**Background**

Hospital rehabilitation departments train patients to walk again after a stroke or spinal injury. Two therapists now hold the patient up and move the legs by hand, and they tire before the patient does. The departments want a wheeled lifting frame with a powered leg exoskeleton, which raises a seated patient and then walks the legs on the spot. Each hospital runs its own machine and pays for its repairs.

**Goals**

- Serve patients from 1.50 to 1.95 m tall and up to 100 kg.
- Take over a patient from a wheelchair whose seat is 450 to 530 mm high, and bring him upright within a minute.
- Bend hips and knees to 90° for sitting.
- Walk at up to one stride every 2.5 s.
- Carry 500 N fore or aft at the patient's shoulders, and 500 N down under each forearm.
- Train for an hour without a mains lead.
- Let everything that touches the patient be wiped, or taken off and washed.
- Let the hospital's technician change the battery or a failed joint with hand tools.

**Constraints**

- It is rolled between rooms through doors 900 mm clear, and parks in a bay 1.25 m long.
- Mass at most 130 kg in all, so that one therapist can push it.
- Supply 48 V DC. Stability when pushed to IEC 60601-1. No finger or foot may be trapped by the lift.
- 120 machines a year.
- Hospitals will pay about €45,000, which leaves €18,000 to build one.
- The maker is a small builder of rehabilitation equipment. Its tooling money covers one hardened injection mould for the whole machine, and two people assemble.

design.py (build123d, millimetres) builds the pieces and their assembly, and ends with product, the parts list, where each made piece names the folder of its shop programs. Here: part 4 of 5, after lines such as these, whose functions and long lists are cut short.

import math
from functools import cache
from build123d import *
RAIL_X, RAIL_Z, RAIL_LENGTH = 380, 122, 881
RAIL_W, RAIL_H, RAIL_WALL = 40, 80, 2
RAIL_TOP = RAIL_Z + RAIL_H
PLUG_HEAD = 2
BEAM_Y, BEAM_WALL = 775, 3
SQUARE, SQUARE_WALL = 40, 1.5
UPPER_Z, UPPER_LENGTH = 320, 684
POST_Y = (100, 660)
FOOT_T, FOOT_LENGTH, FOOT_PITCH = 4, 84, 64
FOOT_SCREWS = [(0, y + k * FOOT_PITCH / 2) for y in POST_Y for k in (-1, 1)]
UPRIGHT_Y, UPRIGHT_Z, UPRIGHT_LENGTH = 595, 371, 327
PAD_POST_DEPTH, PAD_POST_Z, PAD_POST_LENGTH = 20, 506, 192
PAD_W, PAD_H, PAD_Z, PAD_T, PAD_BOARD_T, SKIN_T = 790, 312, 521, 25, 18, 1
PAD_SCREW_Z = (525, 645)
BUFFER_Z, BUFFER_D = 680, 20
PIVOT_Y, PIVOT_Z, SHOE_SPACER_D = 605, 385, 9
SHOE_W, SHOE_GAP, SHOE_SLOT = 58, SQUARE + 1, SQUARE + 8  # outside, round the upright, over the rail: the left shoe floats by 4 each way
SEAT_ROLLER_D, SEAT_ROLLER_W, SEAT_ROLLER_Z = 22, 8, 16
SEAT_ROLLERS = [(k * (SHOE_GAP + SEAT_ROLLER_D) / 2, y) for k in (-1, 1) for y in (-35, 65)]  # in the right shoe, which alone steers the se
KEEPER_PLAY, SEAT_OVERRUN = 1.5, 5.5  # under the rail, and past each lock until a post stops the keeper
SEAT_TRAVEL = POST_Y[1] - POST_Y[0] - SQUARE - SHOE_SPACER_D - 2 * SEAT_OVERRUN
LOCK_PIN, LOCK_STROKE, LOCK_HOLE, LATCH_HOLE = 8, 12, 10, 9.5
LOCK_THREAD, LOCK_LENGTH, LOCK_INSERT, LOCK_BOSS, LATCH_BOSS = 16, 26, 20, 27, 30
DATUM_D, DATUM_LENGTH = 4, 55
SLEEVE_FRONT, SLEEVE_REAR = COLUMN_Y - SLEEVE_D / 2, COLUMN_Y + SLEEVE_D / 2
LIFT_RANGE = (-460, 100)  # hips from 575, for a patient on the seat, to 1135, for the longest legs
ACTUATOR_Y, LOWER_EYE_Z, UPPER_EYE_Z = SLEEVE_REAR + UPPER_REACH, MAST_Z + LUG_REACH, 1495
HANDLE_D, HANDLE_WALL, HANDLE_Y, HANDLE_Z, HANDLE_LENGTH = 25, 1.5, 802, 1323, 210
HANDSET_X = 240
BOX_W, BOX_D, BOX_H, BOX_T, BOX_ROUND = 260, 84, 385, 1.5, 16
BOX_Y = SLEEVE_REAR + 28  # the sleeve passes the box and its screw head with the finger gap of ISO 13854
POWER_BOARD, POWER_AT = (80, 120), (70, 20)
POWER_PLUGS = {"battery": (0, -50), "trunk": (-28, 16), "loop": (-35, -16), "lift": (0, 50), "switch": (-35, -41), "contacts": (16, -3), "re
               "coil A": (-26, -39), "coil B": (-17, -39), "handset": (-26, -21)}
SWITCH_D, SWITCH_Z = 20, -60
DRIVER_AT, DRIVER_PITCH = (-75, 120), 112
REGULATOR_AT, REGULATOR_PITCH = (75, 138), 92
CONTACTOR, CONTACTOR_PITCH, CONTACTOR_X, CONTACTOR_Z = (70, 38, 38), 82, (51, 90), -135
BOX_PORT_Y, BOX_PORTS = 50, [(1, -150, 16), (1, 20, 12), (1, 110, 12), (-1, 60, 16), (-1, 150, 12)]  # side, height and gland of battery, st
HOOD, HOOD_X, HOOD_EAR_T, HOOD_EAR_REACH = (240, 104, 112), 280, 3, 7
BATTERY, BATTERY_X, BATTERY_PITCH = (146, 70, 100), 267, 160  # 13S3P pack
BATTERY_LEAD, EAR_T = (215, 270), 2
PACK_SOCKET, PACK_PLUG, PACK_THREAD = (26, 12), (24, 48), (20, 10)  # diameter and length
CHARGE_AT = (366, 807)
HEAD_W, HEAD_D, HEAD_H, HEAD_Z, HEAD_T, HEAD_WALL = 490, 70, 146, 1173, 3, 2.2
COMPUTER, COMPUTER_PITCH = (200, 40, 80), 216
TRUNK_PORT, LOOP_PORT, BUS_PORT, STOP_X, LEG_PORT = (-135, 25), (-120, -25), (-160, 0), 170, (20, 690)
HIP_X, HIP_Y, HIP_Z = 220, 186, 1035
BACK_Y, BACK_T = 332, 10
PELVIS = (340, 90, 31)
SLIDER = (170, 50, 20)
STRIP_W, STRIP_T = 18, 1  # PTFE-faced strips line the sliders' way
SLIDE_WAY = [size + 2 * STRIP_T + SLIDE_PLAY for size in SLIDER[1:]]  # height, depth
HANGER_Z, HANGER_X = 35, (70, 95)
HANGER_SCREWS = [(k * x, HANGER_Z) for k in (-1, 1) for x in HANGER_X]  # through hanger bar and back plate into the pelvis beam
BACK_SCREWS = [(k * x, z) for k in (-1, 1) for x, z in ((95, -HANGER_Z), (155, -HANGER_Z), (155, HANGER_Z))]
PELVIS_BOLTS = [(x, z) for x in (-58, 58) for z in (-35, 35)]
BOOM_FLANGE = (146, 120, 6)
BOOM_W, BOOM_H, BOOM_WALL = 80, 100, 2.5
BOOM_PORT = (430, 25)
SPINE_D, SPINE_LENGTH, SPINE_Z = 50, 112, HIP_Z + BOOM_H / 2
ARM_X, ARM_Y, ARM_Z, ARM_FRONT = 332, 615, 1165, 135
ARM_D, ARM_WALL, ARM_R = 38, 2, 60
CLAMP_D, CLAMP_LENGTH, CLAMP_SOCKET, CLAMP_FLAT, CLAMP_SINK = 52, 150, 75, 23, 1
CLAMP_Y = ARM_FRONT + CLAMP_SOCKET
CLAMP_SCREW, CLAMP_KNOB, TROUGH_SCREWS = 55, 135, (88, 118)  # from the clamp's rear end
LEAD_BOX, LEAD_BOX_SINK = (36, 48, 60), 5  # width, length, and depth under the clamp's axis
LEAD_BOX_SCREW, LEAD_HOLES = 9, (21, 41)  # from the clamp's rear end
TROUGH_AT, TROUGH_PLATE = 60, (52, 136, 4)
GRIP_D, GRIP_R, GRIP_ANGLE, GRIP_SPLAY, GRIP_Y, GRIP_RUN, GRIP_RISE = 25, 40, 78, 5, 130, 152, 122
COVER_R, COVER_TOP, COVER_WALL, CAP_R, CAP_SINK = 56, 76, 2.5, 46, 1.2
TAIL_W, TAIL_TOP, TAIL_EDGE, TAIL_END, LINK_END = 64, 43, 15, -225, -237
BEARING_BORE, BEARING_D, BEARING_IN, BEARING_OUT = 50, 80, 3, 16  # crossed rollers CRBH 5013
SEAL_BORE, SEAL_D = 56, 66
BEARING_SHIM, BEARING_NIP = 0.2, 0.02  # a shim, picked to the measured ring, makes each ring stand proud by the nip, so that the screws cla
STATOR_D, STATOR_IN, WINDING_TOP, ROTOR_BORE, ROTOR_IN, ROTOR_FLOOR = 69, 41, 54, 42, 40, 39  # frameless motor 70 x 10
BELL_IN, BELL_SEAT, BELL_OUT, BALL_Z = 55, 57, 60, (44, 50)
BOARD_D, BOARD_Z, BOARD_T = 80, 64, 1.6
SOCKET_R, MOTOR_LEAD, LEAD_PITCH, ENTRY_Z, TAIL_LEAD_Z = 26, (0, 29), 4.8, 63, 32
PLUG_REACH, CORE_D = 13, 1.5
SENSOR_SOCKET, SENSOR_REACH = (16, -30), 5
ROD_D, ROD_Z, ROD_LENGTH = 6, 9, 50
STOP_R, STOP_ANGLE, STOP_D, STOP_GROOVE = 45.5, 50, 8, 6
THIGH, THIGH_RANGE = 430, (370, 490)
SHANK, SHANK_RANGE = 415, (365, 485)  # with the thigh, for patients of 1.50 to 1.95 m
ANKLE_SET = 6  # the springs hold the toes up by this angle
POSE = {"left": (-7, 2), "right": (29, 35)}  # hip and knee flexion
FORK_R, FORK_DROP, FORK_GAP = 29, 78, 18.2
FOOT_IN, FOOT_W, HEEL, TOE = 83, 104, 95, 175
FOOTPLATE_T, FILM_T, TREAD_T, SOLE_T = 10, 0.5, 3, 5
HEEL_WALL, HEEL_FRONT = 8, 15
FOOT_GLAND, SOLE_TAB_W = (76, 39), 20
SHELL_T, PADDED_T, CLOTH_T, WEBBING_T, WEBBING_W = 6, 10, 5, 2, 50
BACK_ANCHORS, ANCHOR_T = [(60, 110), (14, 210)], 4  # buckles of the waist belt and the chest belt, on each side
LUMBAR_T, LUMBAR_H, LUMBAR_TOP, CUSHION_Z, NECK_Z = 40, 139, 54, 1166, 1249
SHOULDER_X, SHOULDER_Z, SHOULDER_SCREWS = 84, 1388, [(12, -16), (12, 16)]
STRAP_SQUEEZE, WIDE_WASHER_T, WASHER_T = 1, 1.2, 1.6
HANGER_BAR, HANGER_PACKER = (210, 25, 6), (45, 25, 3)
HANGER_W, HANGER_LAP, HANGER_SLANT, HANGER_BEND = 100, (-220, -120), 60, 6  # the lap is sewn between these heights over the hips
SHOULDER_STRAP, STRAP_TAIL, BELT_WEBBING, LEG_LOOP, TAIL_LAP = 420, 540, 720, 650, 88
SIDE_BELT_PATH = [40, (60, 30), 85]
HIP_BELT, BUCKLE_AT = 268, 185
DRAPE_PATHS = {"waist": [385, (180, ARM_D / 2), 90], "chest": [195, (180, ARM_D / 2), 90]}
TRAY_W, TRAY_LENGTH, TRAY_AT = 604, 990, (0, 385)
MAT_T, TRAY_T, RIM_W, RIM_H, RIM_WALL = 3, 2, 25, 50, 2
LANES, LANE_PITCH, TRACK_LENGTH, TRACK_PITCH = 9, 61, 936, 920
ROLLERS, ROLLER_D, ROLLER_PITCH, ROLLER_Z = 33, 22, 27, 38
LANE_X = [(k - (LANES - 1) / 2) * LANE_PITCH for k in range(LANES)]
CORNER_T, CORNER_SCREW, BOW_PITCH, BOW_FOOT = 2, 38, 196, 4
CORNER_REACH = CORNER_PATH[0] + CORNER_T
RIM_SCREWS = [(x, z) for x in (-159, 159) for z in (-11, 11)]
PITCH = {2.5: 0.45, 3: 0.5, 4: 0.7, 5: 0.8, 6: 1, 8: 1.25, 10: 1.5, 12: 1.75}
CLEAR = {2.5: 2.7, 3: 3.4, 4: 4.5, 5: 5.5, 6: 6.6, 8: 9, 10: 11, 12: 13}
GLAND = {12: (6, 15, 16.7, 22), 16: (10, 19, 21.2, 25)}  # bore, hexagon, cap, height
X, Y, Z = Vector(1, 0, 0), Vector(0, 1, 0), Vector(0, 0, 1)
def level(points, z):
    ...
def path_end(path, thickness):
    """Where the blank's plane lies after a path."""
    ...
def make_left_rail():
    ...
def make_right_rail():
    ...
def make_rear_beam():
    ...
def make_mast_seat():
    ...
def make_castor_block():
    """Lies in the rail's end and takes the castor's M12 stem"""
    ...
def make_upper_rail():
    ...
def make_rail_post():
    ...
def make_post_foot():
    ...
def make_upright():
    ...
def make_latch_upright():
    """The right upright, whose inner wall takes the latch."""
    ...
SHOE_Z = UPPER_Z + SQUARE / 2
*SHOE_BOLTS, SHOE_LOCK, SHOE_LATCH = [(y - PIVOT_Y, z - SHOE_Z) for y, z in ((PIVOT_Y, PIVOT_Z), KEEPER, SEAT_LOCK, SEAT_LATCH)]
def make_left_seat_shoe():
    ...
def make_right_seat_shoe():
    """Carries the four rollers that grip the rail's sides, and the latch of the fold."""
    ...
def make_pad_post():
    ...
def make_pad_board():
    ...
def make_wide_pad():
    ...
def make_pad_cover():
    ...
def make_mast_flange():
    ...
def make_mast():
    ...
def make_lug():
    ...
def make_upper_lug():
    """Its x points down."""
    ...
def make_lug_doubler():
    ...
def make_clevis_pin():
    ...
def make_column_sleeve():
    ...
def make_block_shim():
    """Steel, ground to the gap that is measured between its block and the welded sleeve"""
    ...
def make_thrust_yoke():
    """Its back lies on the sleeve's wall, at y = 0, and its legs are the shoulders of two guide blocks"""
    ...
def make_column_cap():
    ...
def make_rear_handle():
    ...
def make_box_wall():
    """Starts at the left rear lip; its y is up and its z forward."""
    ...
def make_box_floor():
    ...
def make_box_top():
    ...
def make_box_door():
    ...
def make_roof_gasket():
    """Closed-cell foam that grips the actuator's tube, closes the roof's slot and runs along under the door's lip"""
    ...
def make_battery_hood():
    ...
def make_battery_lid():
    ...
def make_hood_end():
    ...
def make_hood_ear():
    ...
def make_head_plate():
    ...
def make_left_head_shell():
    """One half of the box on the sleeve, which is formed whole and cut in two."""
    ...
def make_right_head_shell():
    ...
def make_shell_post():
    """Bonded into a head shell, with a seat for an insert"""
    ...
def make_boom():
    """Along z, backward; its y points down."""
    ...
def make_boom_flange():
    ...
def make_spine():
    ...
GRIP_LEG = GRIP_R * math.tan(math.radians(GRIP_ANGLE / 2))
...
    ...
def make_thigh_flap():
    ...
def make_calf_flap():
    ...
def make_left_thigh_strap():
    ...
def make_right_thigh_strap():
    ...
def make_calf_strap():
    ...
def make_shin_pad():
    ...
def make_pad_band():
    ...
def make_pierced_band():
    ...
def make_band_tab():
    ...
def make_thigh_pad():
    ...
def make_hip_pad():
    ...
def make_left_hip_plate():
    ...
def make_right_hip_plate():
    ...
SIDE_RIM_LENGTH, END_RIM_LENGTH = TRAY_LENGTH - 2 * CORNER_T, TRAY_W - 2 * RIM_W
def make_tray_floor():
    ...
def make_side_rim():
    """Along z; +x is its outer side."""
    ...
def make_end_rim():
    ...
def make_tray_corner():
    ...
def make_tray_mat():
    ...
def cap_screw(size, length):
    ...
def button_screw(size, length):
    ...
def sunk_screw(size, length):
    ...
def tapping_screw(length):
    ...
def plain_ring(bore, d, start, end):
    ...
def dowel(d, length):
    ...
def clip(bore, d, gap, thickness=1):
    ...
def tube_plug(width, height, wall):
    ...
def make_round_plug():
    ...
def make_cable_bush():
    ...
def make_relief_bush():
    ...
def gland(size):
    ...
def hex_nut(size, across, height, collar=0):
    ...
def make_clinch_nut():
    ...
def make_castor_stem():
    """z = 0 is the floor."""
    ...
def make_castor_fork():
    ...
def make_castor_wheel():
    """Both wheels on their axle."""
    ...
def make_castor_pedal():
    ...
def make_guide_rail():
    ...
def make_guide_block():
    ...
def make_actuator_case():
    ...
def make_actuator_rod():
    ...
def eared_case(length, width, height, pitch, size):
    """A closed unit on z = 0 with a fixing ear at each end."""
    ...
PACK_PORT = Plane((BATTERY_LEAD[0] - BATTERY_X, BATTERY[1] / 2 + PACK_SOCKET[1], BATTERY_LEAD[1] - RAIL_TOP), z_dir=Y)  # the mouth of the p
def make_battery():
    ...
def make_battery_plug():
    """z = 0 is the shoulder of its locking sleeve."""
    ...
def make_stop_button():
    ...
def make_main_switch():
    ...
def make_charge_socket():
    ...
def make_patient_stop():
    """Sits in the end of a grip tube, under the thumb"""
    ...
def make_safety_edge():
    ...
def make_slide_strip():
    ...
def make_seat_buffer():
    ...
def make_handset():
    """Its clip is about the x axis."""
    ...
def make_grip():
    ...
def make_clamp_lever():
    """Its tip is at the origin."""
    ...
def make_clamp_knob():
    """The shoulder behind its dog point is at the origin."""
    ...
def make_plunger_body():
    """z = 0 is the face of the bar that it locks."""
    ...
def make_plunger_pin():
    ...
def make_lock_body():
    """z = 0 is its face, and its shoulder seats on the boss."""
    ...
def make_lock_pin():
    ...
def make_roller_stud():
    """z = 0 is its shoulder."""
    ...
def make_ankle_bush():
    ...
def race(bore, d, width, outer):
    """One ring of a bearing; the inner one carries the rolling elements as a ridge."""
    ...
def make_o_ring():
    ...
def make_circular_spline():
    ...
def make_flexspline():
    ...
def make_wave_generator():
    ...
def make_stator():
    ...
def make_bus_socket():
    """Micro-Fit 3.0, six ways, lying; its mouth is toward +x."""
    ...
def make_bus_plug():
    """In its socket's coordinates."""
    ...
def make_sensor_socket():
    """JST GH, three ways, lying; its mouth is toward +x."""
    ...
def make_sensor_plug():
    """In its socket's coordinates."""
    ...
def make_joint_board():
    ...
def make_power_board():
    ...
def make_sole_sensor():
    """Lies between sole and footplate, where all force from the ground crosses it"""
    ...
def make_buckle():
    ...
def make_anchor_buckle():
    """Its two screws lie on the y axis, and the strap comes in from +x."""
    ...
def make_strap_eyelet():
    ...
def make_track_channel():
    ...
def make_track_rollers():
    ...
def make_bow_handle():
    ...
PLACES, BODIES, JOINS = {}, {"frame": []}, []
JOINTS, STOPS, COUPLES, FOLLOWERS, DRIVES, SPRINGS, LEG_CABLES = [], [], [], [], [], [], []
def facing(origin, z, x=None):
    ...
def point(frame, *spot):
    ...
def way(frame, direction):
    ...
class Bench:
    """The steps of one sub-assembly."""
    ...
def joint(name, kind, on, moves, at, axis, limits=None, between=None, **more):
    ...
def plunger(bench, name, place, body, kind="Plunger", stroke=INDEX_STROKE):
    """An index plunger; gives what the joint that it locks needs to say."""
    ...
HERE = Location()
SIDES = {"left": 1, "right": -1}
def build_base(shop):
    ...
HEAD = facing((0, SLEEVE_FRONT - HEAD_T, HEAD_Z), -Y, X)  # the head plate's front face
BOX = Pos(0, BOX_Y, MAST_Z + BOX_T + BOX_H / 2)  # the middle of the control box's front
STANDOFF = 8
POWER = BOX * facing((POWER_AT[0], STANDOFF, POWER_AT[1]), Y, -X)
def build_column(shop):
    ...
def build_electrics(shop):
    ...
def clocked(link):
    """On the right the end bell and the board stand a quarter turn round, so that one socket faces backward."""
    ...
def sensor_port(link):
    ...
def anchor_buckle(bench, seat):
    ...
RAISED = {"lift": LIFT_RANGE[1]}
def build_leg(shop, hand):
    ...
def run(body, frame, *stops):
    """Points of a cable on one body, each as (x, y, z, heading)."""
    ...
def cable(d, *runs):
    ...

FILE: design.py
def wire_leg(s, thigh, shank, foot):
    """Inside a cover the jacket is stripped, and the loose cores run on to the plug."""
    plug_z, plug_end = BOARD_Z + BOARD_T + 2.2, SOCKET_R + PLUG_REACH
    entry = [(s * (COVER_R + 8), 0, ENTRY_Z, X * -s), (s * (COVER_R - 4), 0, ENTRY_Z, X * -s)]
    tail = [(0, -75, TAIL_LEAD_Z, -Y), (0, LINK_END - 5, TAIL_LEAD_Z, -Y)]
    port_z = HIP_Z + BOOM_PORT[1]
    boom = run("carriage", HERE, (s * LEG_PORT[0], LEG_PORT[1], HEAD_Z - COMPUTER[2] / 2, -Z), (s * LEG_PORT[0], LEG_PORT[1], SPINE_Z, -Z), (s * LEG_PORT[0], LEG_PORT[1] - 25, port_z, -Y),
               (s * 15, BOOM_PORT[0] + 22, port_z, -Y), (s * 37, BOOM_PORT[0], port_z, X * s), (s * 46, BOOM_PORT[0], port_z, X * s))
    # A bight hangs free behind the pelvis beam: 580 from boom to cover, where the fully bent hip at its widest takes 520
    bight = run("carriage", HERE, (s * 76, 430, 1030, -Z), (s * 80, 425, 965, -Z), (s * 112, 420, 933, X * s), (s * 144, 415, 965, Z), (s * 158, 408, 1050, Z),
                (s * 195, 398, 1084, X * s), (s * 262, 356, 1060, (0, -1, -0.7)))
    LEG_CABLES.append(cable(6, boom, bight, run(*thigh, *entry)))
    LEG_CABLES.append(cable(6, run(*thigh, *tail, (s * 42, -288, 46, (s, -0.8, 0.2))), run(shank[0], thigh[1], (s * 122, 30 - THIGH, 60, -Y)), run(*shank, *entry)))
    curl = [(s * 22, -290, 32, -Y), (s * 38, -306, 34, X * s), (s * 54, -290, 36, Y), (s * 38, -274, 38, X * -s), (s * 22, -292, 40, -Y)]  # pays out for a longer shank
    x, y = s * FOOT_GLAND[0], FOOT_GLAND[1]
    LEG_CABLES.append(cable(3, run(*shank, *tail, *curl), run(*foot, (x, y + 22, 75, -Z), (x, y, GLAND[12][3] + 4, -Z), (x, y, -FOOTPLATE_T, -Z))))
    down = [(0, -49, 56, -Z), tail[0]]
    LEG_CABLES.append(cable(CORE_D, run(*thigh, (0, -plug_end, plug_z, -Y), *down)))
    round_board = [(12, -46, plug_z - 2, (-1, -0.5, -0.3))] if s > 0 else [(-40, -26, plug_z, (0.5, -1, 0)), (-14, -46, plug_z - 2, (1, -0.3, -0.2))]
    LEG_CABLES.append(cable(CORE_D, run(shank[0], sensor_port(shank[1]), (SENSOR_REACH, 0, 1.5, X)), run(*shank, *round_board, *down)))
    for body, link in (thigh, shank):
        LEG_CABLES.append(cable(CORE_D, run(body, link, entry[-1], (s * plug_end, 0, plug_z, X * -s))))
        LEG_CABLES.append(cable(4, run(body, clocked(link), (*MOTOR_LEAD, WINDING_TOP, Z), (*MOTOR_LEAD, BOARD_Z, Z))))


BACK = facing((0, BACK_Y, HIP_Z), -Y, X)  # the back plate's front face
STRIP_Y = [k * (SLIDER[1] - STRIP_W) / 2 for k in (-1, 1)]


def build_pelvis(shop):
    beam = BACK * Pos(0, 0, -BACK_T - PELVIS[2])
    lined, floor = Bench("pelvis", "carriage"), PELVIS[2] - SLIDE_WAY[1]
    channel_bar = lined.put("Pelvis beam", beam)
    lined.put("Slide strip", [beam * Pos(0, y, floor) for y in STRIP_Y], -Y, glue=channel_bar)
    lined.put("Slide strip", [beam * facing((0, k * SLIDE_WAY[0] / 2, floor + SLIDE_WAY[1] / 2), Y * -k, X) for k in (-1, 1)], -Y, glue=channel_bar)
    shop.fit(lined, -Y)
    shop.screws("Cap screw M8x20", beam, level(PELVIS_BOLTS, -BOOM_FLANGE[2]), -Z)


def grip_place(side):
    return Pos(side * ARM_X, GRIP_Y, ARM_Z) * Rot(0, side * GRIP_SPLAY, 0)


def build_arm_rests(shop):
    for hand, s in SIDES.items():
        clamp = facing((s * ARM_X, CLAMP_Y, ARM_Z), -Y, X)
        barrel = shop.put("Arm clamp", clamp, -Y, 90)
        seat = CLAMP_D / 2 - CLAMP_SINK
        for k in (1, -1):
            shop.screws("Button screw M5x10", clamp, [(k * seat, 0, CLAMP_SCREW)], X * k)
        shop.put("Lead sleeve", [clamp * facing((0, -seat, z), Y) for z in LEAD_HOLES], -Z, 15, press=barrel)
        shop.put("Lead box", clamp, -Z, 12)
        shop.screws("Cap screw M4x35", clamp, [(0, LEAD_BOX_SINK - LEAD_BOX[2], LEAD_BOX_SCREW)], -Y)
        grip = grip_place(s)
        tube = shop.put(f"{hand.title()} grip tube", grip, -Y, 90)
        tip = grip * facing(GRIP_CORNERS[-1], GRIP_WAY)
        shop.put("Grip", tip, way(tip, Z), 130, press=tube)
        shop.put("Patient stop", tip, way(tip, Z), glue=tube)
        shop.screws("Clamp knob", clamp, [(0, -GRIP_D / 2, CLAMP_KNOB)], -Y, 20)  # its point locks the grip tube, its shoulder clamps it
        rest = Pos(s * ARM_X, CLAMP_Y - TROUGH_AT, ARM_Z + CLAMP_FLAT)
        plate = shop.put("Trough plate", rest, Z)
        shop.screws("Sunk screw M4x12", rest, [(0, TROUGH_AT - z, TROUGH_PLATE[2]) for z in TROUGH_SCREWS], Z)
        shop.put("Trough", rest * Pos(0, 0, TROUGH_PLATE[2]), Z, glue=plate)


def build_harness(shop):
    rest = Bench("backrest", "carriage")
    back = rest.put("Back plate", BACK * Pos(0, 0, -BACK_T))
    rest.put("Slide strip", [BACK * facing((0, y, -BACK_T), -Z, X) for y in STRIP_Y], Y, glue=back)
    shop.fit(rest, -Y, 40)
    shop.screws("Sunk screw M6x20", BACK, level(BACK_SCREWS, 0), Z)
    shop.put("Hanger packer", [BACK * Pos(s * PACKER_X, HANGER_Z) for s in SIDES.values()], -Y)
    loop, front = Bench("hanger", "carriage"), BACK * Pos(0, 0, LUMBAR_T)
    loop.put("Hanger bar", BACK * Pos(0, HANGER_Z, HANGER_PACKER[2] + HANGER_BAR[2] / 2))
    hanger = loop.put("Sling hanger", front * facing((0, HANGER_LAP[0], -2 * WEBBING_T), Z, Y), X, 160)
    shop.fit(loop, -Y, 80)
    shop.screws("Sunk screw M6x30", BACK, level(HANGER_SCREWS, HANGER_PACKER[2] + HANGER_BAR[2]), Z)
    cushion = shop.put("Lumbar cushion", BACK, -Y, 40, glue=back)
    for s in SIDES.values():
        for x, z in BACK_ANCHORS:
            anchor_buckle(shop, BACK * facing((s * x, z, -BACK_T), -Z, X * s))
    shop.put("Leg loop", [front * facing((s * (WEBBING_W / 2 + 1), HANGER_LAP[1] - 15, -2 * WEBBING_T), -Z, -Y) for s in SIDES.values()], -Z, sew=hanger)
    shop.put("Back cushion", BACK * Pos(0, CUSHION_Z - HIP_Z), -Y, 20, glue=back)
    shop.put("Neck cushion", BACK * Pos(0, NECK_Z - HIP_Z), -Y, 20, glue=back)

    def tail(place, onto):
        shop.put("Strap tail", place, way(place, Z), 10, sew=onto)

    straps = []
    for hand, s in SIDES.items():
        root, path = facing((s * SHOULDER_X, BACK_Y + BACK_T + PADDED_T, SHOULDER_Z), -Y, Z), SHOULDER_PATHS[hand]
        straps.append(shop.put(f"{hand.title()} shoulder strap", root, X * s, 70))
        shop.put("Strap spacer", [root * Pos(*spot) for spot in SHOULDER_SCREWS], Y)
        shop.screws("Wide washer", root, level(SHOULDER_SCREWS, STRAP_SQUEEZE), -Z)
        shop.screws("Black screw M5x16", root, level(SHOULDER_SCREWS, STRAP_SQUEEZE - WIDE_WASHER_T), -Z)
        tail(root * path_end(path, PADDED_T) * facing((-TAIL_LAP, 0, 0), -Z, X), straps[-1])
    shop.put("Shoulder yoke", facing((0, BACK_Y + BACK_T + PADDED_T, SHOULDER_Z), -Y, Z), Z, sew=straps)
    sling = shop.put("Seat sling", front * facing((115, 0, 0), Z, -X), -Y, 5, sew=hanger, glue=cushion)
    root = front * facing((-60, 0, CLOTH_T), Z, -X)
    tail(root * path_end(SIDE_BELT_PATH[:2], CLOTH_T) * facing((WEBBING_W / 2 + 1, 0, CLOTH_T), Z, Y), shop.put("Side belt", root, -Y, 5, sew=sling))
    root = front * Pos(95, 8, CLOTH_T) * Rot(0, 0, -132)
    belt = shop.put("Hip belt", root, -Y, 20, sew=sling)
    webbing = shop.put("Belt webbing", root * Pos(0, 0, CLOTH_T), -Y, 20, sew=belt)
    shop.put("Buckle", root * Pos(0, 0, CLOTH_T) * path_end(WEBBING_PATH[:-1], WEBBING_T) * Pos(BUCKLE_AT, 0, WEBBING_T), -Y, 20, sew=webbing)
    outside, inside = facing((TAIL_PATH[0], 0, 0), -Z, -X), facing((TAIL_PATH[0], 55, PADDED_T), Z, -X)
    for piece, y, face in (("chest", 425, outside), ("waist", 511, inside)):
        path = DRAPE_PATHS[piece]
        tip = facing((ARM_X + ARM_D / 2 + PADDED_T, y, ARM_Z - path[0]), -X, Z)
        belt = shop.put(f"{piece.title()} belt", tip, Z, 130, rests="Arm tube-1")
        tail(tip * face, belt)
        tail(tip * path_end(path, PADDED_T) * facing((-TAIL_LAP, 0, 0), -Z, X), belt)


def build_side_frames(shop):
    shop.body = "frame"
    for hand, s in SIDES.items():
        side, line = Bench(f"{hand} side frame", "frame"), Pos(s * RAIL_X, 0)
        rail = side.put("Upper rail", line * facing((0, PLUG_HEAD, SHOE_Z), Y, X * s))
        for y in POST_Y:
            post = side.put("Rail post", line * Pos(0, y, RAIL_TOP + FOOT_T), -Z, weld=rail)
            side.put("Post foot", line * Pos(0, y, RAIL_TOP), -Z, weld=post)
        for y, end in ((PLUG_HEAD, -Y), (PLUG_HEAD + UPPER_LENGTH, Y)):
            side.put("Square plug", line * facing((0, y, SHOE_Z), end, X), end, press=rail)
        shop.fit(side, X * s)
        shop.screws("Button screw M5x12", line, level(FOOT_SCREWS, RAIL_TOP + FOOT_T), Z, 20)


def shoe_bolt(bench, shoe, spot, side):
    """Clamps a spacer between a shoe's cheeks."""
    cheek = side * SHOE_W / 2
    bench.screws("Button screw M6x70", shoe, [(cheek, *spot)], X * side, 75, body="seat shoes")
    bench.screws("Lock nut M6", shoe, [(-cheek, *spot)], X * -side, 15, body="seat shoes")


def build_seat(shop):
    post_y = UPRIGHT_Y - (SQUARE + PAD_POST_DEPTH) / 2
    seat, back = Bench("seat", "seat"), facing((0, post_y - PAD_POST_DEPTH / 2, PAD_Z), -Y, X)
    board = seat.put("Pad board", back)
    seat.screws("Wood insert", back, [(x, z - PAD_Z, 0) for x in (-RAIL_X, RAIL_X) for z in PAD_SCREW_Z], -Z)
    seat.put("Wide pad", back * Pos(0, 0, PAD_BOARD_T), -Y, glue=board)
    seat.put("Pad cover", back * Pos(0, 0, PAD_BOARD_T), -Y, 60, glue=board)
    shoes = {hand: Pos(s * RAIL_X, PIVOT_Y, SHOE_Z) for hand, s in SIDES.items()}
    locks = {hand: shoes[hand] * facing((-s * SHOE_SLOT / 2, *SHOE_LOCK), X * -s) for hand, s in SIDES.items()}
    latch = shoes["right"] * facing((SHOE_GAP / 2, *SHOE_LATCH), X)
    pivot, keeper = (facing((-gap / 2, *spot), X) for gap, spot in zip((SHOE_GAP, SHOE_SLOT), SHOE_BOLTS))
    for hand, s in SIDES.items():
        line, spots = Pos(s * RAIL_X, 0), [(s * RAIL_X, z - PAD_Z) for z in PAD_SCREW_Z]
        post = seat.put("Pad post", line * Pos(0, post_y, PAD_POST_Z), Y)
        seat.put("Flat plug", line * Pos(0, post_y, PAD_POST_Z + PAD_POST_LENGTH), Z, press=post)
        upright = seat.put("Upright" if hand == "left" else "Latch upright", line * Pos(0, UPRIGHT_Y, UPRIGHT_Z), Y)
        seat.put("Square plug", line * Pos(0, UPRIGHT_Y, UPRIGHT_Z + UPRIGHT_LENGTH), Z, press=upright)
        heel = seat.put("Square plug", line * facing((0, UPRIGHT_Y, UPRIGHT_Z), -Z, X), -Z, press=upright)
        seat.put("Pad spacer", [back * Pos(*spot, -SQUARE - PAD_POST_DEPTH) for spot in spots], Y, 70)
        seat.screws("Washer", back, level(spots, -SQUARE - PAD_POST_DEPTH), -Z)
        seat.screws("Black screw M6x70", back, level(spots, -SQUARE - PAD_POST_DEPTH - WASHER_T), -Z, 80)
        rear = line * facing((0, UPRIGHT_Y + SQUARE / 2, BUFFER_Z), Y)
        seat.put("Rivet nut M5", rear, Y, crimp=upright)
        buffer = seat.put("Seat buffer", rear, Y)
        seat.put("Shoe spacer", shoes[hand] * pivot, X * s, 45, "seat shoes")
        shoe = seat.put(f"{hand.title()} seat shoe", shoes[hand], -Z, body="seat shoes")
        seat.put("Plunger insert", locks[hand], X * -s, body="seat shoes", press=shoe)
        shoe_bolt(seat, shoes[hand], SHOE_BOLTS[0], s)
    seat.put("Plunger insert", latch, X, body="seat shoes", press=shoe)
    for k, spot in enumerate(SEAT_ROLLERS, 1):
        axle, roller = shoes["right"] * Pos(*spot, SEAT_ROLLER_Z), f"seat roller {k}"
        seat.screws("Insert M6", axle, [(0, 0, 0)], -Z, body="seat shoes", press=shoe)
        seat.step([seat.copy("Roller stud", axle, "seat shoes"), seat.copy("Seat roller", axle, roller)], -Z, 45)
        joint(roller, "hinge", "seat shoes", roller, point(axle, 0, 0, -SEAT_ROLLER_W / 2), Z)
    shop.fit(seat, Z, 58)
    for hand, s in SIDES.items():
        spacer = shop.put("Keeper spacer", shoes[hand] * keeper, -Z, 20, "seat shoes")
        shoe_bolt(shop, shoes[hand], SHOE_BOLTS[1], s)
        pin, _ = plunger(shop, f"{hand} seat plunger", locks[hand], "seat shoes", "Seat lock", LOCK_STROKE)
    catch, unlatched = plunger(shop, "seat latch", latch, "seat shoes", "Seat latch", LOCK_STROKE)

    # A quarter turn keeps each lock drawn, so one hand pushes the seat from either side. The empty legs are lifted over it meanwhile.
    joint("seat slide", "slide", "frame", "seat shoes", (-RAIL_X, PIVOT_Y, SHOE_Z), -Y, (-SEAT_OVERRUN, SEAT_TRAVEL + SEAT_OVERRUN), holds_by=[pin, "Upper rail-2"],
          after=RAISED | CARRIED | seat_locks(LOCK_STROKE))
    # The latch springs into the upright's side when the seat is stowed, and across its end when the seat lies flat.
    joint("seat fold", "hinge", "seat shoes", "seat", (0, PIVOT_Y, PIVOT_Z), -X, (0, 90), holds_by=[catch, upright], after=RAISED | CARRIED | {"seat slide": SEAT_TRAVEL} | unlatched)
    ends = [("seat slide", -SEAT_OVERRUN, spacer, "Rail post-4"), ("seat slide", SEAT_TRAVEL + SEAT_OVERRUN, spacer, "Rail post-3"),
            ("seat fold", 0, heel, shoe), ("seat fold", 90, buffer, "Upper rail-2")]
    STOPS.extend({"joint": name, "at": at, "between": pair} for name, at, *pair in ends)


def build_walkway(shop):
    tray, deck = Bench("walkway", "frame"), Pos(*TRAY_AT, MAT_T + TRAY_T)
    floor = tray.put("Tray floor", deck * Pos(0, 0, -TRAY_T))
    halves = [deck * Rot(0, 0, turn) * Pos(0, 0, RIM_H / 2) for turn in (0, 180)]
    sides = [tray.put("Side rim", half * facing(((TRAY_W - RIM_W) / 2, -SIDE_RIM_LENGTH / 2, 0), Y, X), Z, weld=floor) for half in halves]  # TIG
    ends = [tray.put("End rim", half * facing((-END_RIM_LENGTH / 2, (TRAY_LENGTH - RIM_W) / 2, 0), X, Y), Z, 60, weld=[floor, *sides]) for half in halves]
    for x in LANE_X:
        tray.step([tray.copy("Track channel", deck * Pos(x, 0)), tray.copy("Track rollers", deck * Pos(x, 0))], Z, 60)
    track_ends = [(x, k * TRACK_PITCH / 2) for x in LANE_X for k in (-1, 1)]
    tray.screws("Button screw M4x10", deck, level(track_ends, -TRAY_T), -Z)
    tray.screws("Lock nut M4", deck, level(track_ends, 2), Z, 60)
    for k, half in enumerate(halves):
        for flip in (0, 1):
            corner = half * Rot(180 * flip, 0, 0) * Pos(TRAY_W / 2, TRAY_LENGTH / 2)
            fixings = [(Y * -CORNER_SCREW, X, sides[k]), (X * -CORNER_SCREW, Y, ends[k ^ flip])]
            for spot, head, rim in fixings:
                tray.screws("Rivet nut M4", corner, [spot], head, crimp=rim)
            tray.put("Tray corner", corner * facing((-CORNER_REACH, CORNER_T, 0), -Y, X), way(corner, X))
            for spot, head, _ in fixings:
                tray.screws("Black screw M4x10", corner, [spot + head * CORNER_T], head)
    bow, feet = halves[0] * facing((0, -TRAY_LENGTH / 2, 0), -Y, X), [(k * BOW_PITCH / 2, 0) for k in (-1, 1)]
    tray.screws("Rivet nut M4", bow, level(feet, 0), Z, crimp=ends[1])
    tray.put("Bow handle", bow, -Y)
    tray.screws("Black screw M4x10", bow, level(feet, BOW_FOOT), Z)
    tray.screws("Rivet nut M4", bow, level(RIM_SCREWS, 0), Z, crimp=ends[1])
    tray.screws("Button screw M4x10", bow, level(RIM_SCREWS, 0), Z)
    tray.put("Tray mat", [Pos(TRAY_AT[0], TRAY_AT[1] + y) for y in range(-420, 421, 210)], -Z, glue=floor)
    shop.fit(tray, -Y, 1000)


def build():
    shop = Bench("trainer", "frame")
    build_base(shop)
    build_column(shop)
    build_electrics(shop)
    build_pelvis(shop)
    for hand in SIDES:
        build_leg(shop, hand)
    build_arm_rests(shop)
    build_harness(shop)
    build_side_frames(shop)
    build_seat(shop)
    build_walkway(shop)
    return shop.steps


def grip_lead(s):
    """From a thumb button through the grip tube, the lead box, the arm tube and the spine to the gait computer."""
    _, corner, tip = GRIP_CORNERS
    x, (rear, front) = s * ARM_X, [CLAMP_Y - at for at in LEAD_HOLES]
    grip = run("carriage", grip_place(s), (*(tip - GRIP_WAY * 24), -GRIP_WAY), (*(corner + GRIP_WAY * GRIP_LEG), -GRIP_WAY), (0, -GRIP_RUN, 0, Y))
    spare = run("carriage", HERE, (x, front - 12, ARM_Z, Y), (x, front, ARM_Z - 12, -Z), (x, front, ARM_Z - 45, -Z), (x, (front + rear) / 2, ARM_Z - 55, Y),
                (x, rear, ARM_Z - 45, Z), (x, rear, ARM_Z - 12, Z), (x, rear + 12, ARM_Z, Y))
    return cable(3, grip, spare, run("carriage", HERE, (x, ARM_Y - ARM_R, ARM_Z, Y), (x - s * ARM_R, ARM_Y, ARM_Z, X * -s), (s * 20, ARM_Y, ARM_Z, X * -s),
                                     (s * 2, ARM_Y + 18, ARM_Z, Y), (s * 2, SLEEVE_FRONT - HEAD_T - COMPUTER[1], ARM_Z, Y)))

def frame_cables():
    wall, (low, middle, high, far, top) = BOX_W / 2, [z for _, z, _ in BOX_PORTS]
    plug = {name: run("frame", POWER, (x, y, BOARD_T, Z), (x, y, BOARD_T + 12, Z)) for name, (x, y) in POWER_PLUGS.items()}
    pack = BEAM_Y + PACK_PORT.origin.Y + PACK_PLUG[1]
    battery = cable(8, plug["battery"], run("frame", BOX, (POWER_AT[0], BOX_PORT_Y, -60, -Z), (POWER_AT[0], BOX_PORT_Y, low + 40, -Z), (wall - 15, BOX_PORT_Y, low, X), (185, BOX_PORT_Y, low, X)),
                    run("frame", HERE, (BATTERY_LEAD[0], pack, BATTERY_LEAD[1], -Y)))
    socket = RAIL_TOP + HOOD[2] - 14
    slack = [(362, 772, 262, (0, -1, -0.5)), (370, 754, 234, -Z), (378, 782, 212, Y), (372, 810, 244, Z)]  # lets the pack be lifted out and unplugged
    charge = cable(4, run("frame", HERE, (BATTERY_X + BATTERY[0] / 2, CHARGE_AT[1] - 8, socket - 24, X), *slack, (*CHARGE_AT, socket, Z)))
    switch = cable(3, plug["switch"], run("frame", BOX, (100, BOX_PORT_Y, SWITCH_Z + 14, -Z), (wall - 18, BOX_PORT_Y, SWITCH_Z, X)))
    trunk = cable(9, plug["trunk"], run("frame", BOX, (55, 70, 45, (-1, 0, 0.3)), (-15, 70, far, -X), (12 - wall, BOX_PORT_Y, far, -X), (-wall - 30, BOX_PORT_Y, far, -X), (-195, BOX_PORT_Y, 20, -Z),
                                        (-195, BOX_PORT_Y, -60, -Z), (-195, 5, -105, -Y), (-195, -40, -60, Z)),
                  run("carriage", HEAD, (-145, -40, -90, Y), (*TRUNK_PORT, -29, Z), (*TRUNK_PORT, 5, Z), (TRUNK_PORT[0] + 28, TRUNK_PORT[1], 33, X), (-COMPUTER[0] / 2, TRUNK_PORT[1], 33, X)))
    loop = cable(5, plug["loop"], run("frame", BOX, (wall - 9, BOX_PORT_Y, middle, X), (wall + 30, BOX_PORT_Y, middle, X), (225, -8, 110, Z), (128, -12, 255, (-1, 0, 0.8)), (60, -8, 280, -X), (-35, -8, 280, -X), (-85, -8, 330, Z)),
                 run("carriage", HEAD, (-110, -80, -80, Y), (*LOOP_PORT, -27, Z), (*LOOP_PORT, 5, Z), (-COMPUTER[0] / 2, LOOP_PORT[1], 25, X)))
    driver_side = DRIVER_AT[0] + 35
    feed = cable(5, plug["lift"], run("frame", BOX, (POWER_AT[0] - 22, 44, 80, -X), (5, 66, 100, -X), (-25, 46, 110, -Y), (driver_side, 28, 112, -X)))
    bus = cable(5, run("frame", BOX, (DRIVER_AT[0] - 20, 33.5, top, Y), (12 - wall, BOX_PORT_Y, top, -X), (-wall - 40, BOX_PORT_Y, top, -X), (-215, BOX_PORT_Y, 100, -Z),
                       (-215, BOX_PORT_Y, -60, -Z), (-215, 5, -105, -Y), (-215, -40, -60, Z)),
                run("carriage", HEAD, (-172, -60, -85, Y), (*BUS_PORT, -27, Z), (*BUS_PORT, 8, Z), (BUS_PORT[0] + 20, BUS_PORT[1], 28, X), (-COMPUTER[0] / 2, BUS_PORT[1], 28, X)))
    regulator = cable(4, plug["regulator"], run("frame", BOX, (92, 38, 76, Z), (92, 44, 92, Z), (92, 29.5, 108, -Y)))
    studs = [[(x, BOX_T + CONTACTOR[2], CONTACTOR_Z + k * 24) for k in (1, -1)] for x in CONTACTOR_X]
    contacts = [cable(4, plug["contacts"], run("frame", BOX, (x, 58, -30, -Z), (x, 56, z + 18, -Z), (x, y, z, -Y))) for (x, y, z), _ in studs]
    contacts.append(cable(4, run("frame", BOX, (*studs[0][1], Y), (sum(CONTACTOR_X) / 2, 58, studs[0][1][2], X), (*studs[1][1], -Y))))
    coils = [cable(3, plug[name], run("frame", BOX, (x + 12, 34, -70, -Z), (x + 12, 30, CONTACTOR_Z + CONTACTOR[0] / 2, -Z))) for name, x in zip(("coil B", "coil A"), CONTACTOR_X)]
    motor = cable(5, run("frame", BOX, (-62, 22, DRIVER_AT[1] - 50, -Z)), run("frame", HERE, (-62, BOX_Y + 22, LOWER_EYE_Z + 185, -Z)))
    coil = [(268 + 0.5 * k + 9.5 * math.cos(k * math.pi / 2), 780 + 9.5 * math.sin(k * math.pi / 2), 740 - 3 * k, (-math.sin(k * math.pi / 2), math.cos(k * math.pi / 2), -0.2)) for k in range(49)]
    handset = cable(3, run("carriage", HERE, (HANDSET_X + 14, HANDLE_Y - 25, HANDLE_Z - 125, -Z)), run("frame", HERE, (277, 755, 775, -Z), *coil, (300, 820, 570, (0, 1, -1))),
                    run("frame", BOX, (wall + 60, BOX_PORT_Y, high, -X), (wall - 20, BOX_PORT_Y, high, -X), (84, 62, 60, -Z)), run("frame", POWER, (*POWER_PLUGS["handset"], BOARD_T, -Z)))
    stop = cable(3, run("carriage", HEAD, (STOP_X - 11, 0, 22, -X), (COMPUTER[0] / 2, 0, 22, -X)))
    edge = cable(3, run("carriage", HERE, (0, LEG_PORT[1], HIP_Z - BOOM_H / 2, Z), (0, LEG_PORT[1], HEAD_Z - COMPUTER[2] / 2, Z)))
    return [battery, charge, switch, trunk, loop, feed, bus, motor, regulator, *contacts, *coils, handset, stop, edge, *[grip_lead(s) for s in SIDES.values()]]


def legs(left, right):
    """The joints' values for each leg's hip, knee and ankle flexion."""
    return {f"{hand} {name}": angle - drawn for hand, angles in (("left", left), ("right", right)) for name, angle, drawn in zip(("hip", "knee", "ankle"), angles, (*POSE[hand], ANKLE_SET))}


def stance(lift, ahead, pitch=0, clear=0):
    """Hip, knee and ankle of a leg on the rollers. ahead: of the hip, to the ankle of the flat foot; pitch rocks the foot up on its heel, or down on its toe."""
    edge = HEEL_WALL - HEEL if pitch > 0 else TOE - HEEL_WALL
    ankle = Vector(ahead + edge, WALKWAY_TOP + clear - HIP_Z - lift) + Vector(-edge, ANKLE_HEIGHT).rotate(Axis.Z, pitch)
    reach = ankle.length
    hip = math.degrees(math.atan2(ankle.X, -ankle.Y) + math.acos((THIGH**2 + reach**2 - SHANK**2) / (2 * THIGH * reach)))
    knee = 180 - math.degrees(math.acos((THIGH**2 + SHANK**2 - reach**2) / (2 * THIGH * SHANK)))
    return [round(angle, 1) for angle in (hip, knee, knee - hip + pitch)]


def crouch(lift, ahead):
    """Both soles level, just over the walkway's front rim."""
    return legs(*[stance(lift, ahead, clear=3)] * 2)


def seat_locks(pulled):
    return {f"{hand} seat plunger": pulled for hand in SIDES}


WALKWAY_TOP, ANKLE_HEIGHT = MAT_T + TRAY_T + ROLLER_Z + ROLLER_D / 2, FORK_DROP + FOOTPLATE_T + FILM_T + SOLE_T
WALKING_LIFT = -50  # 7.5 lower than a straight leg stands: the pelvis keeps its height, and the knee and the rocking foot take up each step's rise and fall
RISE = [(-220, 225), (-140, 160), (-85, 100), (-60, 45), (WALKING_LIFT, 0)]
# A stride in sixteen even beats. From heel strike to toe off the sole is on the rollers, and the ground bends the ankle; the sole sensor's force trims the knee.
# In swing the ankle rests where its spring holds it.
HEEL_STRIKE, BEAT = 240, 56
STANCE_PITCH = (16, 10, 4, 0, 0, 0, -1, -4, -9, -17, -30)
SWING = [(11, 50), (22, 58), (30, 54), (32, 40), (25, 19)]
GAIT = [stance(WALKING_LIFT, HEEL_STRIKE - k * BEAT, pitch) for k, pitch in enumerate(STANCE_PITCH)] + [(hip, knee, ANKLE_SET) for hip, knee in SWING]
SITTING = crouch(LIFT_RANGE[0], 315)
CARRIED = SITTING | {f"{hand} ankle": 0 for hand in SIDES}  # the sitting legs, off the ground
SEAT_OUT = {"seat slide": SEAT_TRAVEL, "seat fold": 90}


def show():
    rise = [({"lift": lift} | crouch(lift, ahead), 0.25) for lift, ahead in RISE]
    free, locked = (seat_locks(drawn) | {"seat latch": drawn} for drawn in (LOCK_STROKE, 0))
    beats = len(GAIT)
    walk = [(legs(GAIT[k % beats], GAIT[(k + beats // 2) % beats]), 0.15) for k in range(4, 5 + beats)]
    moves = [(RAISED | CARRIED | free, 0.7), (SEAT_OUT, 0.7), (locked, 0.1), ({"lift": RISE[0][0]}, 0.6), (free, 0.1), ({"seat slide": 200}, 0.4), *rise,
             (dict.fromkeys(SEAT_OUT, 0), 0.4), (locked, 0.1), *walk, ({"lift": 0} | dict.fromkeys(SITTING, 0), 0.5)]
    return [{"move": move, "seconds": seconds} for move, seconds in moves]


def copies(name, piece):
    return [place * piece for place in PLACES[name]]


def made(material, finish, *names):
    return {name: {"folder": name.lower().replace(" ", "_"), "material": material, "finish": finish} for name in names}


def unit(name, finish, material, grams, *threads):
    return {"bought": name, "finish": finish, "material": material, "grams": grams, **({"threads": list(threads)} if threads else {})}


def thread(d, start, end, male=False, pitch=None):
    return {"male": male, "d": d, "pitch": pitch or PITCH[d], "from": start, "to": end}


WHITE, BLACK, DARK = "#efeeea paint", "#17181a paint", "#2b2d31 anodised aluminium"
CASTOR = "medical twin-wheel castor 75, 100 kg, stem M12 x 25"
GUIDE = "linear guide SRS15WM, rail 920 with two blocks"
ACTUATOR = "linear actuator 24 V 7 A 4000 N, stroke 560, worm and self-locking screw, push-only spline, safety nut, end switches, Hall counter, manual lowering"
MOTOR = "frameless brushless motor 70 x 10, 48 V 220 W 0.66 Nm, with Hall sensors and a winding thermistor"
REDUCER = "strain wave reducer set CSD-25-100-2A"
ROLLER_BEARING = "sealed crossed roller bearing CRBH 5013, 50 x 80 x 13"
PLUNGER = "spring index plunger M10 x 1 with hardened pin 5"
LOCK = "spring index plunger M16 x 1.5 with rest position, hardened pin 8, stroke 12"
LATCH = "spring index plunger M16 x 1.5, hardened pin 8, stroke 12"
SEAT_ROLLER = "guide roller 22 x 8, acetal tyre on a ball bearing, stud M6"
STOP = "emergency stop button 22 with 40 mushroom, two NC contacts"
TRACK = "roller track 60 x 47 x 936 with 33 rollers"

if __name__ == "__main__":
    order = build()
    assembly = Compound(children=[
        *copies("Left rail", make_left_rail()),  # Left rail
        *copies("Right rail", make_right_rail()),  # Right rail
        *copies("Rear beam", make_rear_beam()),  # Rear beam
        *copies("Mast seat", make_mast_seat()),  # Mast seat
        *copies("Upper rail", make_upper_rail()),  # Upper rail
        *copies("Rail post", make_rail_post()),  # Rail post
        *copies("Post foot", make_post_foot()),  # Post foot
        *copies("Upright", make_upright()),  # Upright
        *copies("Latch upright", make_latch_upright()),  # Latch upright
        *copies("Pad post", make_pad_post()),  # Pad post
        *copies("Mast flange", make_mast_flange()),  # Mast flange
        *copies("Mast", make_mast()),  # Mast
        *copies("Lug", make_lug()),  # Lug
        *copies("Upper lug", make_upper_lug()),  # Upper lug
        *copies("Lug doubler", make_lug_doubler()),  # Lug doubler
        *copies("Column sleeve", make_column_sleeve()),  # Column sleeve
        *copies("Rear handle", make_rear_handle()),  # Rear handle
        *copies("Head plate", make_head_plate()),  # Head plate
        *copies("Boom", make_boom()),  # Boom
        *copies("Boom flange", make_boom_flange()),  # Boom flange
        *copies("Spine", make_spine()),  # Spine
        *copies("Arm tube", make_arm_tube()),  # Arm tube
        *copies("Left brace", make_left_brace()),  # Left brace
        *copies("Right brace", make_right_brace()),  # Right brace
        *copies("Castor block", make_castor_block()),  # Castor block
        *copies("Hanger bar", make_hanger_bar()),  # Hanger bar
        *copies("Hanger packer", make_hanger_packer()),  # Hanger packer
        *copies("Box wall", make_box_wall()),  # Box wall
        *copies("Box floor", make_box_floor()),  # Box floor
        *copies("Box top", make_box_top()),  # Box top
        *copies("Box door", make_box_door()),  # Box door
        *copies("Roof gasket", make_roof_gasket()),  # Roof gasket
        *copies("Column cap", make_column_cap()),  # Column cap
        *copies("Trough plate", make_trough_plate()),  # Trough plate
        *copies("Left hip plate", make_left_hip_plate()),  # Left hip plate
        *copies("Right hip plate", make_right_hip_plate()),  # Right hip plate
        *copies("Tray floor", make_tray_floor()),  # Tray floor
        *copies("Tray corner", make_tray_corner()),  # Tray corner
        *copies("Side rim", make_side_rim()),  # Side rim
        *copies("End rim", make_end_rim()),  # End rim
        *copies("Arm clamp", make_arm_clamp()),  # Arm clamp
        *copies("Pelvis beam", make_pelvis_beam()),  # Pelvis beam
        *copies("Back plate", make_back_plate()),  # Back plate
        *copies("Footplate", make_footplate()),  # Footplate
        *copies("Link sleeve", make_link_sleeve()),  # Link sleeve
        *copies("Hip slider", make_hip_slider()),  # Hip slider
        *copies("Hip yoke", make_hip_yoke()),  # Hip yoke
        *copies("Knee yoke", make_knee_yoke()),  # Knee yoke
        *copies("Link plate", make_link_plate()),  # Link plate
        *copies("Thigh collar", make_thigh_collar()),  # Thigh collar
        *copies("Thigh bar", make_thigh_bar()),  # Thigh bar
        *copies("Shank bar", make_shank_bar()),  # Shank bar
        *copies("Drive housing", make_drive_housing()),  # Drive housing
        *copies("Output hub", make_output_hub()),  # Output hub
        *copies("Hub ring", make_hub_ring()),  # Hub ring
        *copies("Motor ring", make_motor_ring()),  # Motor ring
        *copies("End bell", make_end_bell()),  # End bell
        *copies("Ankle fork", make_ankle_fork()),  # Ankle fork
        *copies("Heel pin", make_heel_pin()),  # Heel pin
        *copies("Rotor cup", make_rotor_cup()),  # Rotor cup
        *copies("Rotor shaft", make_rotor_shaft()),  # Rotor shaft
        *copies("Clevis pin", make_clevis_pin()),  # Clevis pin
        *copies("Left grip tube", make_left_grip_tube()),  # Left grip tube
        *copies("Right grip tube", make_right_grip_tube()),  # Right grip tube
        *copies("Block shim", make_block_shim()),  # Block shim
        *copies("Thrust yoke", make_thrust_yoke()),  # Thrust yoke
        *copies("Heel spring", make_heel_spring()),  # Heel spring
        *copies("Toe spring", make_toe_spring()),  # Toe spring
        *copies("Left cover", make_left_cover()),  # Left cover
        *copies("Right cover", make_right_cover()),  # Right cover
        *copies("Battery hood", make_battery_hood()),  # Battery hood
        *copies("Battery lid", make_battery_lid()),  # Battery lid
        *copies("Hood end", make_hood_end()),  # Hood end
        *copies("Hood ear", make_hood_ear()),  # Hood ear
        *copies("Left head shell", make_left_head_shell()),  # Left head shell
        *copies("Right head shell", make_right_head_shell()),  # Right head shell
        *copies("Shell post", make_shell_post()),  # Shell post
        *copies("Drive cap", make_drive_cap()),  # Drive cap
        *copies("End band", make_end_band()),  # End band
        *copies("Heel cup", make_heel_cup()),  # Heel cup
        *copies("Cuff spacer", make_cuff_spacer()),  # Cuff spacer
        *copies("Lead box", make_lead_box()),  # Lead box
        *copies("Left seat shoe", make_left_seat_shoe()),  # Left seat shoe
        *copies("Right seat shoe", make_right_seat_shoe()),  # Right seat shoe
        *copies("Cuff shell", make_cuff_shell()),  # Cuff shell
        *copies("Pad board", make_pad_board()),  # Pad board
        *copies("Wide pad", make_wide_pad()),  # Wide pad
        *copies("Trough", make_trough()),  # Trough
        *copies("Lumbar cushion", make_lumbar_cushion()),  # Lumbar cushion
        *copies("Back cushion", make_back_cushion()),  # Back cushion
        *copies("Neck cushion", make_neck_cushion()),  # Neck cushion
        *copies("Thigh pad", make_thigh_pad()),  # Thigh pad
        *copies("Hip pad", make_hip_pad()),  # Hip pad
        *copies("Left shoulder strap", make_left_shoulder_strap()),  # Left shoulder strap
        *copies("Right shoulder strap", make_right_shoulder_strap()),  # Right shoulder strap
        *copies("Shoulder yoke", make_shoulder_yoke()),  # Shoulder yoke
        *copies("Strap tail", make_strap_tail()),  # Strap tail
        *copies("Leg loop", make_leg_loop()),  # Leg loop
        *copies("Sling hanger", make_sling_hanger()),  # Sling hanger
        *copies("Seat sling", make_seat_sling()),  # Seat sling
        *copies("Side belt", make_side_belt()),  # Side belt
        *copies("Hip belt", make_hip_belt()),  # Hip belt
        *copies("Belt webbing", make_belt_webbing()),  # Belt webbing
        *copies("Waist belt", make_waist_belt()),  # Waist belt
        *copies("Chest belt", make_chest_belt()),  # Chest belt
        *copies("Cuff liner", make_cuff_liner()),  # Cuff liner
        *copies("Thigh flap", make_thigh_flap()),  # Thigh flap
        *copies("Calf flap", make_calf_flap()),  # Calf flap
        *copies("Left thigh strap", make_left_thigh_strap()),  # Left thigh strap
        *copies("Right thigh strap", make_right_thigh_strap()),  # Right thigh strap
        *copies("Calf strap", make_calf_strap()),  # Calf strap
        *copies("Shin pad", make_shin_pad()),  # Shin pad
        *copies("Pad band", make_pad_band()),  # Pad band
        *copies("Pierced band", make_pierced_band()),  # Pierced band
        *copies("Band tab", make_band_tab()),  # Band tab
        *copies("Foot strap", make_foot_strap()),  # Foot strap
        *copies("Foot tab", make_foot_tab()),  # Foot tab
        *copies("Pad cover", make_pad_cover()),  # Pad cover
        *copies("Tread", make_tread()),  # Tread
        *copies("Heel tread", make_heel_tread()),  # Heel tread
        *copies("Sole", make_sole()),  # Sole
        *copies("Tray mat", make_tray_mat()),  # Tray mat
        *copies("Joint board", make_joint_board()),  # Joint board
        *copies("Power board", make_power_board()),  # Power board
        *copies("Rail plug", tube_plug(RAIL_W, RAIL_H, RAIL_WALL)),  # Rail plug
        *copies("Square plug", tube_plug(SQUARE, SQUARE, SQUARE_WALL)),  # Square plug
        *copies("Flat plug", tube_plug(SQUARE, PAD_POST_DEPTH, SQUARE_WALL)),  # Flat plug
        *copies("Spine plug", tube_plug(BOOM_W, SPINE_D, BOOM_WALL)),  # Spine plug
        *copies("Round plug", make_round_plug()),  # Round plug
        *copies("Cable bush", make_cable_bush()),  # Cable bush
        *copies("Relief bush", make_relief_bush()),  # Relief bush
        *copies("Thigh cable sleeve", plain_ring(6, 8.8, 0, 10)),  # Thigh cable sleeve
        *copies("Sensor sleeve", plain_ring(3, 8.8, 0, 10)),  # Sensor sleeve
        *copies("Lead sleeve", plain_ring(4, 7.2, 0, 10)),  # Lead sleeve
        *copies("Gland M12", gland(12)),  # Gland M12
        *copies("Gland nut M12", hex_nut(12, 18, 6)),  # Gland nut M12
        *copies("Gland M16", gland(16)),  # Gland M16
        *copies("Gland nut M16", hex_nut(16, 24, 8)),  # Gland nut M16
        *copies("Lock nut M3", hex_nut(3, 5.5, 2.4, 1.6)),  # Lock nut M3
        *copies("Lock nut M4", hex_nut(4, 7, 3.2, 1.8)),  # Lock nut M4
        *copies("Lock nut M6", hex_nut(6, 10, 5.2, 1.8)),  # Lock nut M6
        *copies("Clinch nut", make_clinch_nut()),  # Clinch nut
        *copies("Stud", plain_ring(0, 3, 0, 8)),  # Stud
        *copies("Castor stem", make_castor_stem()),  # Castor stem
        *copies("Castor fork", make_castor_fork()),  # Castor fork
        *copies("Castor wheel", make_castor_wheel()),  # Castor wheel
        *copies("Brake pedal", make_castor_pedal()),  # Brake pedal
        *copies("Steering pedal", make_castor_pedal()),  # Steering pedal
        *copies("Guide rail", make_guide_rail()),  # Guide rail
        *copies("Guide block", make_guide_block()),  # Guide block
        *copies("Datum dowel", dowel(DATUM_D, DATUM_LENGTH)),  # Datum dowel
        *copies("Slide strip", make_slide_strip()),  # Slide strip
        *copies("Actuator case", make_actuator_case()),  # Actuator case
        *copies("Actuator rod", make_actuator_rod()),  # Actuator rod
        *copies("Battery", make_battery()),  # Battery
        *copies("Battery plug", make_battery_plug()),  # Battery plug
        *copies("Lift driver", eared_case(100, 70, 32, DRIVER_PITCH, 3)),  # Lift driver
        *copies("Shunt regulator", eared_case(80, 60, 28, REGULATOR_PITCH, 3)),  # Shunt regulator
        *copies("Contactor", eared_case(*CONTACTOR, CONTACTOR_PITCH, 3)),  # Contactor
        *copies("Safety edge", make_safety_edge()),  # Safety edge
        *copies("Gait computer", eared_case(COMPUTER[0], COMPUTER[2], COMPUTER[1], COMPUTER_PITCH, 3)),  # Gait computer
        *copies("Handset", make_handset()),  # Handset
        *copies("Stop button", make_stop_button()),  # Stop button
        *copies("Stop button nut", plain_ring(22, 29, 0, 6)),  # Stop button nut
        *copies("Patient stop", make_patient_stop()),  # Patient stop
        *copies("Grip", make_grip()),  # Grip
        *copies("Clamp lever", make_clamp_lever()),  # Clamp lever
        *copies("Clamp knob", make_clamp_knob()),  # Clamp knob
        *copies("Plunger body", make_plunger_body()),  # Plunger body
        *copies("Plunger pin", make_plunger_pin()),  # Plunger pin
        *copies("Seat lock body", make_lock_body()),  # Seat lock body
        *copies("Seat lock pin", make_lock_pin()),  # Seat lock pin
        *copies("Seat latch body", make_lock_body()),  # Seat latch body
        *copies("Seat latch pin", make_lock_pin()),  # Seat latch pin
        *copies("Roller stud", make_roller_stud()),  # Roller stud
        *copies("Seat roller", plain_ring(8.05, SEAT_ROLLER_D, -0.95 - SEAT_ROLLER_W, -1.05)),  # Seat roller
        *copies("Ankle bush", make_ankle_bush()),  # Ankle bush
        *copies("Roller inner ring", race(BEARING_BORE, BEARING_D, BEARING_OUT - BEARING_IN, False)),  # Roller inner ring
        *copies("Roller outer ring", race(BEARING_BORE, BEARING_D, BEARING_OUT - BEARING_IN, True)),  # Roller outer ring
        *copies("Inner shim", plain_ring(BEARING_BORE + 0.1, SEAL_BORE, 0, BEARING_SHIM)),  # Inner shim
        *copies("Outer shim", plain_ring(71, BEARING_D - 0.1, 0, BEARING_SHIM)),  # Outer shim
        *copies("Ball inner ring", plain_ring(12, 15.8, 0, 6)),  # Ball inner ring
        *copies("Ball outer ring", plain_ring(16.4, 24, 0, 6)),  # Ball outer ring
        *copies("Shaft seal", plain_ring(SEAL_BORE, SEAL_D, 0, 5)),  # Shaft seal
        *copies("O-ring", make_o_ring()),  # O-ring
        *copies("Circular spline", make_circular_spline()),  # Circular spline
        *copies("Flexspline", make_flexspline()),  # Flexspline
        *copies("Wave generator", make_wave_generator()),  # Wave generator
        *copies("Motor stator", make_stator()),  # Motor stator
        *copies("Motor rotor", plain_ring(ROTOR_BORE, 48, ROTOR_IN, ROTOR_IN + 12)),  # Motor rotor
        *copies("Circlip", clip(11.5, 15, 3)),  # Circlip
        *copies("E-clip", clip(8, 16, 6.6)),  # E-clip
        *copies("Heel clip", clip(6, 12, 5, 0.7)),  # Heel clip
        *copies("Stop dowel", dowel(STOP_D, 22)),  # Stop dowel
        *copies("Encoder rod", dowel(ROD_D, ROD_LENGTH)),  # Encoder rod
        *copies("Encoder magnet", plain_ring(0, 6, 0, 2.5)),  # Encoder magnet
        *copies("Board spacer", plain_ring(CLEAR[2.5], 5, 0, BOARD_Z - BELL_OUT)),  # Board spacer
        *copies("Bus socket", make_bus_socket()),  # Bus socket
        *copies("Bus plug", make_bus_plug()),  # Bus plug
        *copies("Bus terminator", make_bus_plug()),  # Bus terminator
        *copies("Sensor socket", make_sensor_socket()),  # Sensor socket
        *copies("Sensor plug", make_sensor_plug()),  # Sensor plug
        *copies("Standoff", plain_ring(3, 4.2, 0, STANDOFF)),  # Standoff
        *copies("Insert M3", plain_ring(3, 4, -5, 0)),  # Insert M3
        *copies("Insert M5", plain_ring(5, 6, -8, 0)),  # Insert M5
        *copies("Plunger insert", plain_ring(LOCK_THREAD, LOCK_INSERT, 2, LOCK_LENGTH)),  # Plunger insert
        *copies("Wood insert", plain_ring(6, 10, -10, 0)),  # Wood insert
        *copies("Rivet nut M4", plain_ring(4, 6, -10, 0)),  # Rivet nut M4
        *copies("Rivet nut M5", plain_ring(5, 7, -11, 0)),  # Rivet nut M5
        *copies("Pad spacer", plain_ring(CLEAR[6], 9, 0, SQUARE + PAD_POST_DEPTH)),  # Pad spacer
        *copies("Shoe spacer", plain_ring(6.2, SHOE_SPACER_D, 0, SHOE_GAP)),  # Shoe spacer
        *copies("Keeper spacer", plain_ring(6.2, SHOE_SPACER_D, 0, SHOE_SLOT)),  # Keeper spacer
        *copies("Seat buffer", make_seat_buffer()),  # Seat buffer
        *copies("Strap spacer", plain_ring(5.3, 7.5, STRAP_SQUEEZE, PADDED_T)),  # Strap spacer
        *copies("Insert M6", plain_ring(6, 7, -10, 0)),  # Insert M6
        *copies("Washer", plain_ring(6.4, 12, 0, WASHER_T)),  # Washer
        *copies("Wide washer", plain_ring(5.3, 15, 0, WIDE_WASHER_T)),  # Wide washer
        *copies("Main switch", make_main_switch()),  # Main switch
        *copies("Charge socket", make_charge_socket()),  # Charge socket
        *copies("Sole sensor", make_sole_sensor()),  # Sole sensor
        *copies("Buckle", make_buckle()),  # Buckle
        *copies("Anchor buckle", make_anchor_buckle()),  # Anchor buckle
        *copies("Strap eyelet", make_strap_eyelet()),  # Strap eyelet
        *copies("Track channel", make_track_channel()),  # Track channel
        *copies("Track rollers", make_track_rollers()),  # Track rollers
        *copies("Bow handle", make_bow_handle()),  # Bow handle
        *copies("Black screw M4x10", button_screw(4, 10)),  # Black screw M4x10
        *copies("Black screw M5x12", button_screw(5, 12)),  # Black screw M5x12
        *copies("Black screw M5x16", button_screw(5, 16)),  # Black screw M5x16
        *copies("Black screw M6x12", button_screw(6, 12)),  # Black screw M6x12
        *copies("Black screw M6x70", button_screw(6, 70)),  # Black screw M6x70
        *copies("Button screw M3x5", button_screw(3, 5)),  # Button screw M3x5
        *copies("Button screw M3x6", button_screw(3, 6)),  # Button screw M3x6
        *copies("Button screw M4x8", button_screw(4, 8)),  # Button screw M4x8
        *copies("Button screw M4x10", button_screw(4, 10)),  # Button screw M4x10
        *copies("Button screw M5x10", button_screw(5, 10)),  # Button screw M5x10
        *copies("Button screw M5x12", button_screw(5, 12)),  # Button screw M5x12
        *copies("Button screw M6x10", button_screw(6, 10)),  # Button screw M6x10
        *copies("Button screw M6x20", button_screw(6, 20)),  # Button screw M6x20
        *copies("Button screw M6x70", button_screw(6, 70)),  # Button screw M6x70
        *copies("Cap screw M2.5x10", cap_screw(2.5, 10)),  # Cap screw M2.5x10
        *copies("Cap screw M3x10", cap_screw(3, 10)),  # Cap screw M3x10
        *copies("Cap screw M3x40", cap_screw(3, 40)),  # Cap screw M3x40
        *copies("Cap screw M4x10", cap_screw(4, 10)),  # Cap screw M4x10
        *copies("Cap screw M4x12", cap_screw(4, 12)),  # Cap screw M4x12
        *copies("Cap screw M4x35", cap_screw(4, 35)),  # Cap screw M4x35
        *copies("Cap screw M5x30", cap_screw(5, 30)),  # Cap screw M5x30
        *copies("Cap screw M6x16", cap_screw(6, 16)),  # Cap screw M6x16
        *copies("Cap screw M6x25", cap_screw(6, 25)),  # Cap screw M6x25
        *copies("Cap screw M8x20", cap_screw(8, 20)),  # Cap screw M8x20
        *copies("Cap screw M8x25", cap_screw(8, 25)),  # Cap screw M8x25
        *copies("Cap screw M10x22", cap_screw(10, 22)),  # Cap screw M10x22
        *copies("Sunk screw M3x12", sunk_screw(3, 12)),  # Sunk screw M3x12
        *copies("Sunk screw M3x16", sunk_screw(3, 16)),  # Sunk screw M3x16
        *copies("Sunk screw M4x12", sunk_screw(4, 12)),  # Sunk screw M4x12
        *copies("Sunk screw M4x16", sunk_screw(4, 16)),  # Sunk screw M4x16
        *copies("Sunk screw M5x12", sunk_screw(5, 12)),  # Sunk screw M5x12
        *copies("Sunk screw M5x25", sunk_screw(5, 25)),  # Sunk screw M5x25
        *copies("Sunk screw M6x16", sunk_screw(6, 16)),  # Sunk screw M6x16
        *copies("Sunk screw M6x20", sunk_screw(6, 20)),  # Sunk screw M6x20
        *copies("Sunk screw M6x30", sunk_screw(6, 30)),  # Sunk screw M6x30
        *copies("Tapping screw 2.9x19", tapping_screw(19)),  # Tapping screw 2.9x19
    ])

    product = {
        "name": "Lower limb rehabilitation exoskeleton trainer",
        "yearly": 120,
        "pieces": {
            **made("mild steel S235", WHITE, "Left rail", "Right rail", "Rear beam", "Mast seat", "Upper rail", "Rail post", "Post foot", "Upright", "Latch upright", "Pad post",
                   "Mast flange", "Mast", "Lug", "Upper lug", "Lug doubler", "Column sleeve", "Rear handle", "Head plate", "Boom", "Boom flange", "Spine", "Arm tube", "Left brace", "Right brace"),
            **made("mild steel S235", "zinc steel", "Castor block", "Hanger bar", "Hanger packer", "Block shim"),
            **made("aluminium 6061-T6", "aluminium", "Thrust yoke"),
            **made("aluminium 5052-H32", WHITE, "Box wall", "Box floor", "Box top", "Box door", "Column cap", "Battery hood", "Battery lid", "Hood end", "Hood ear"),
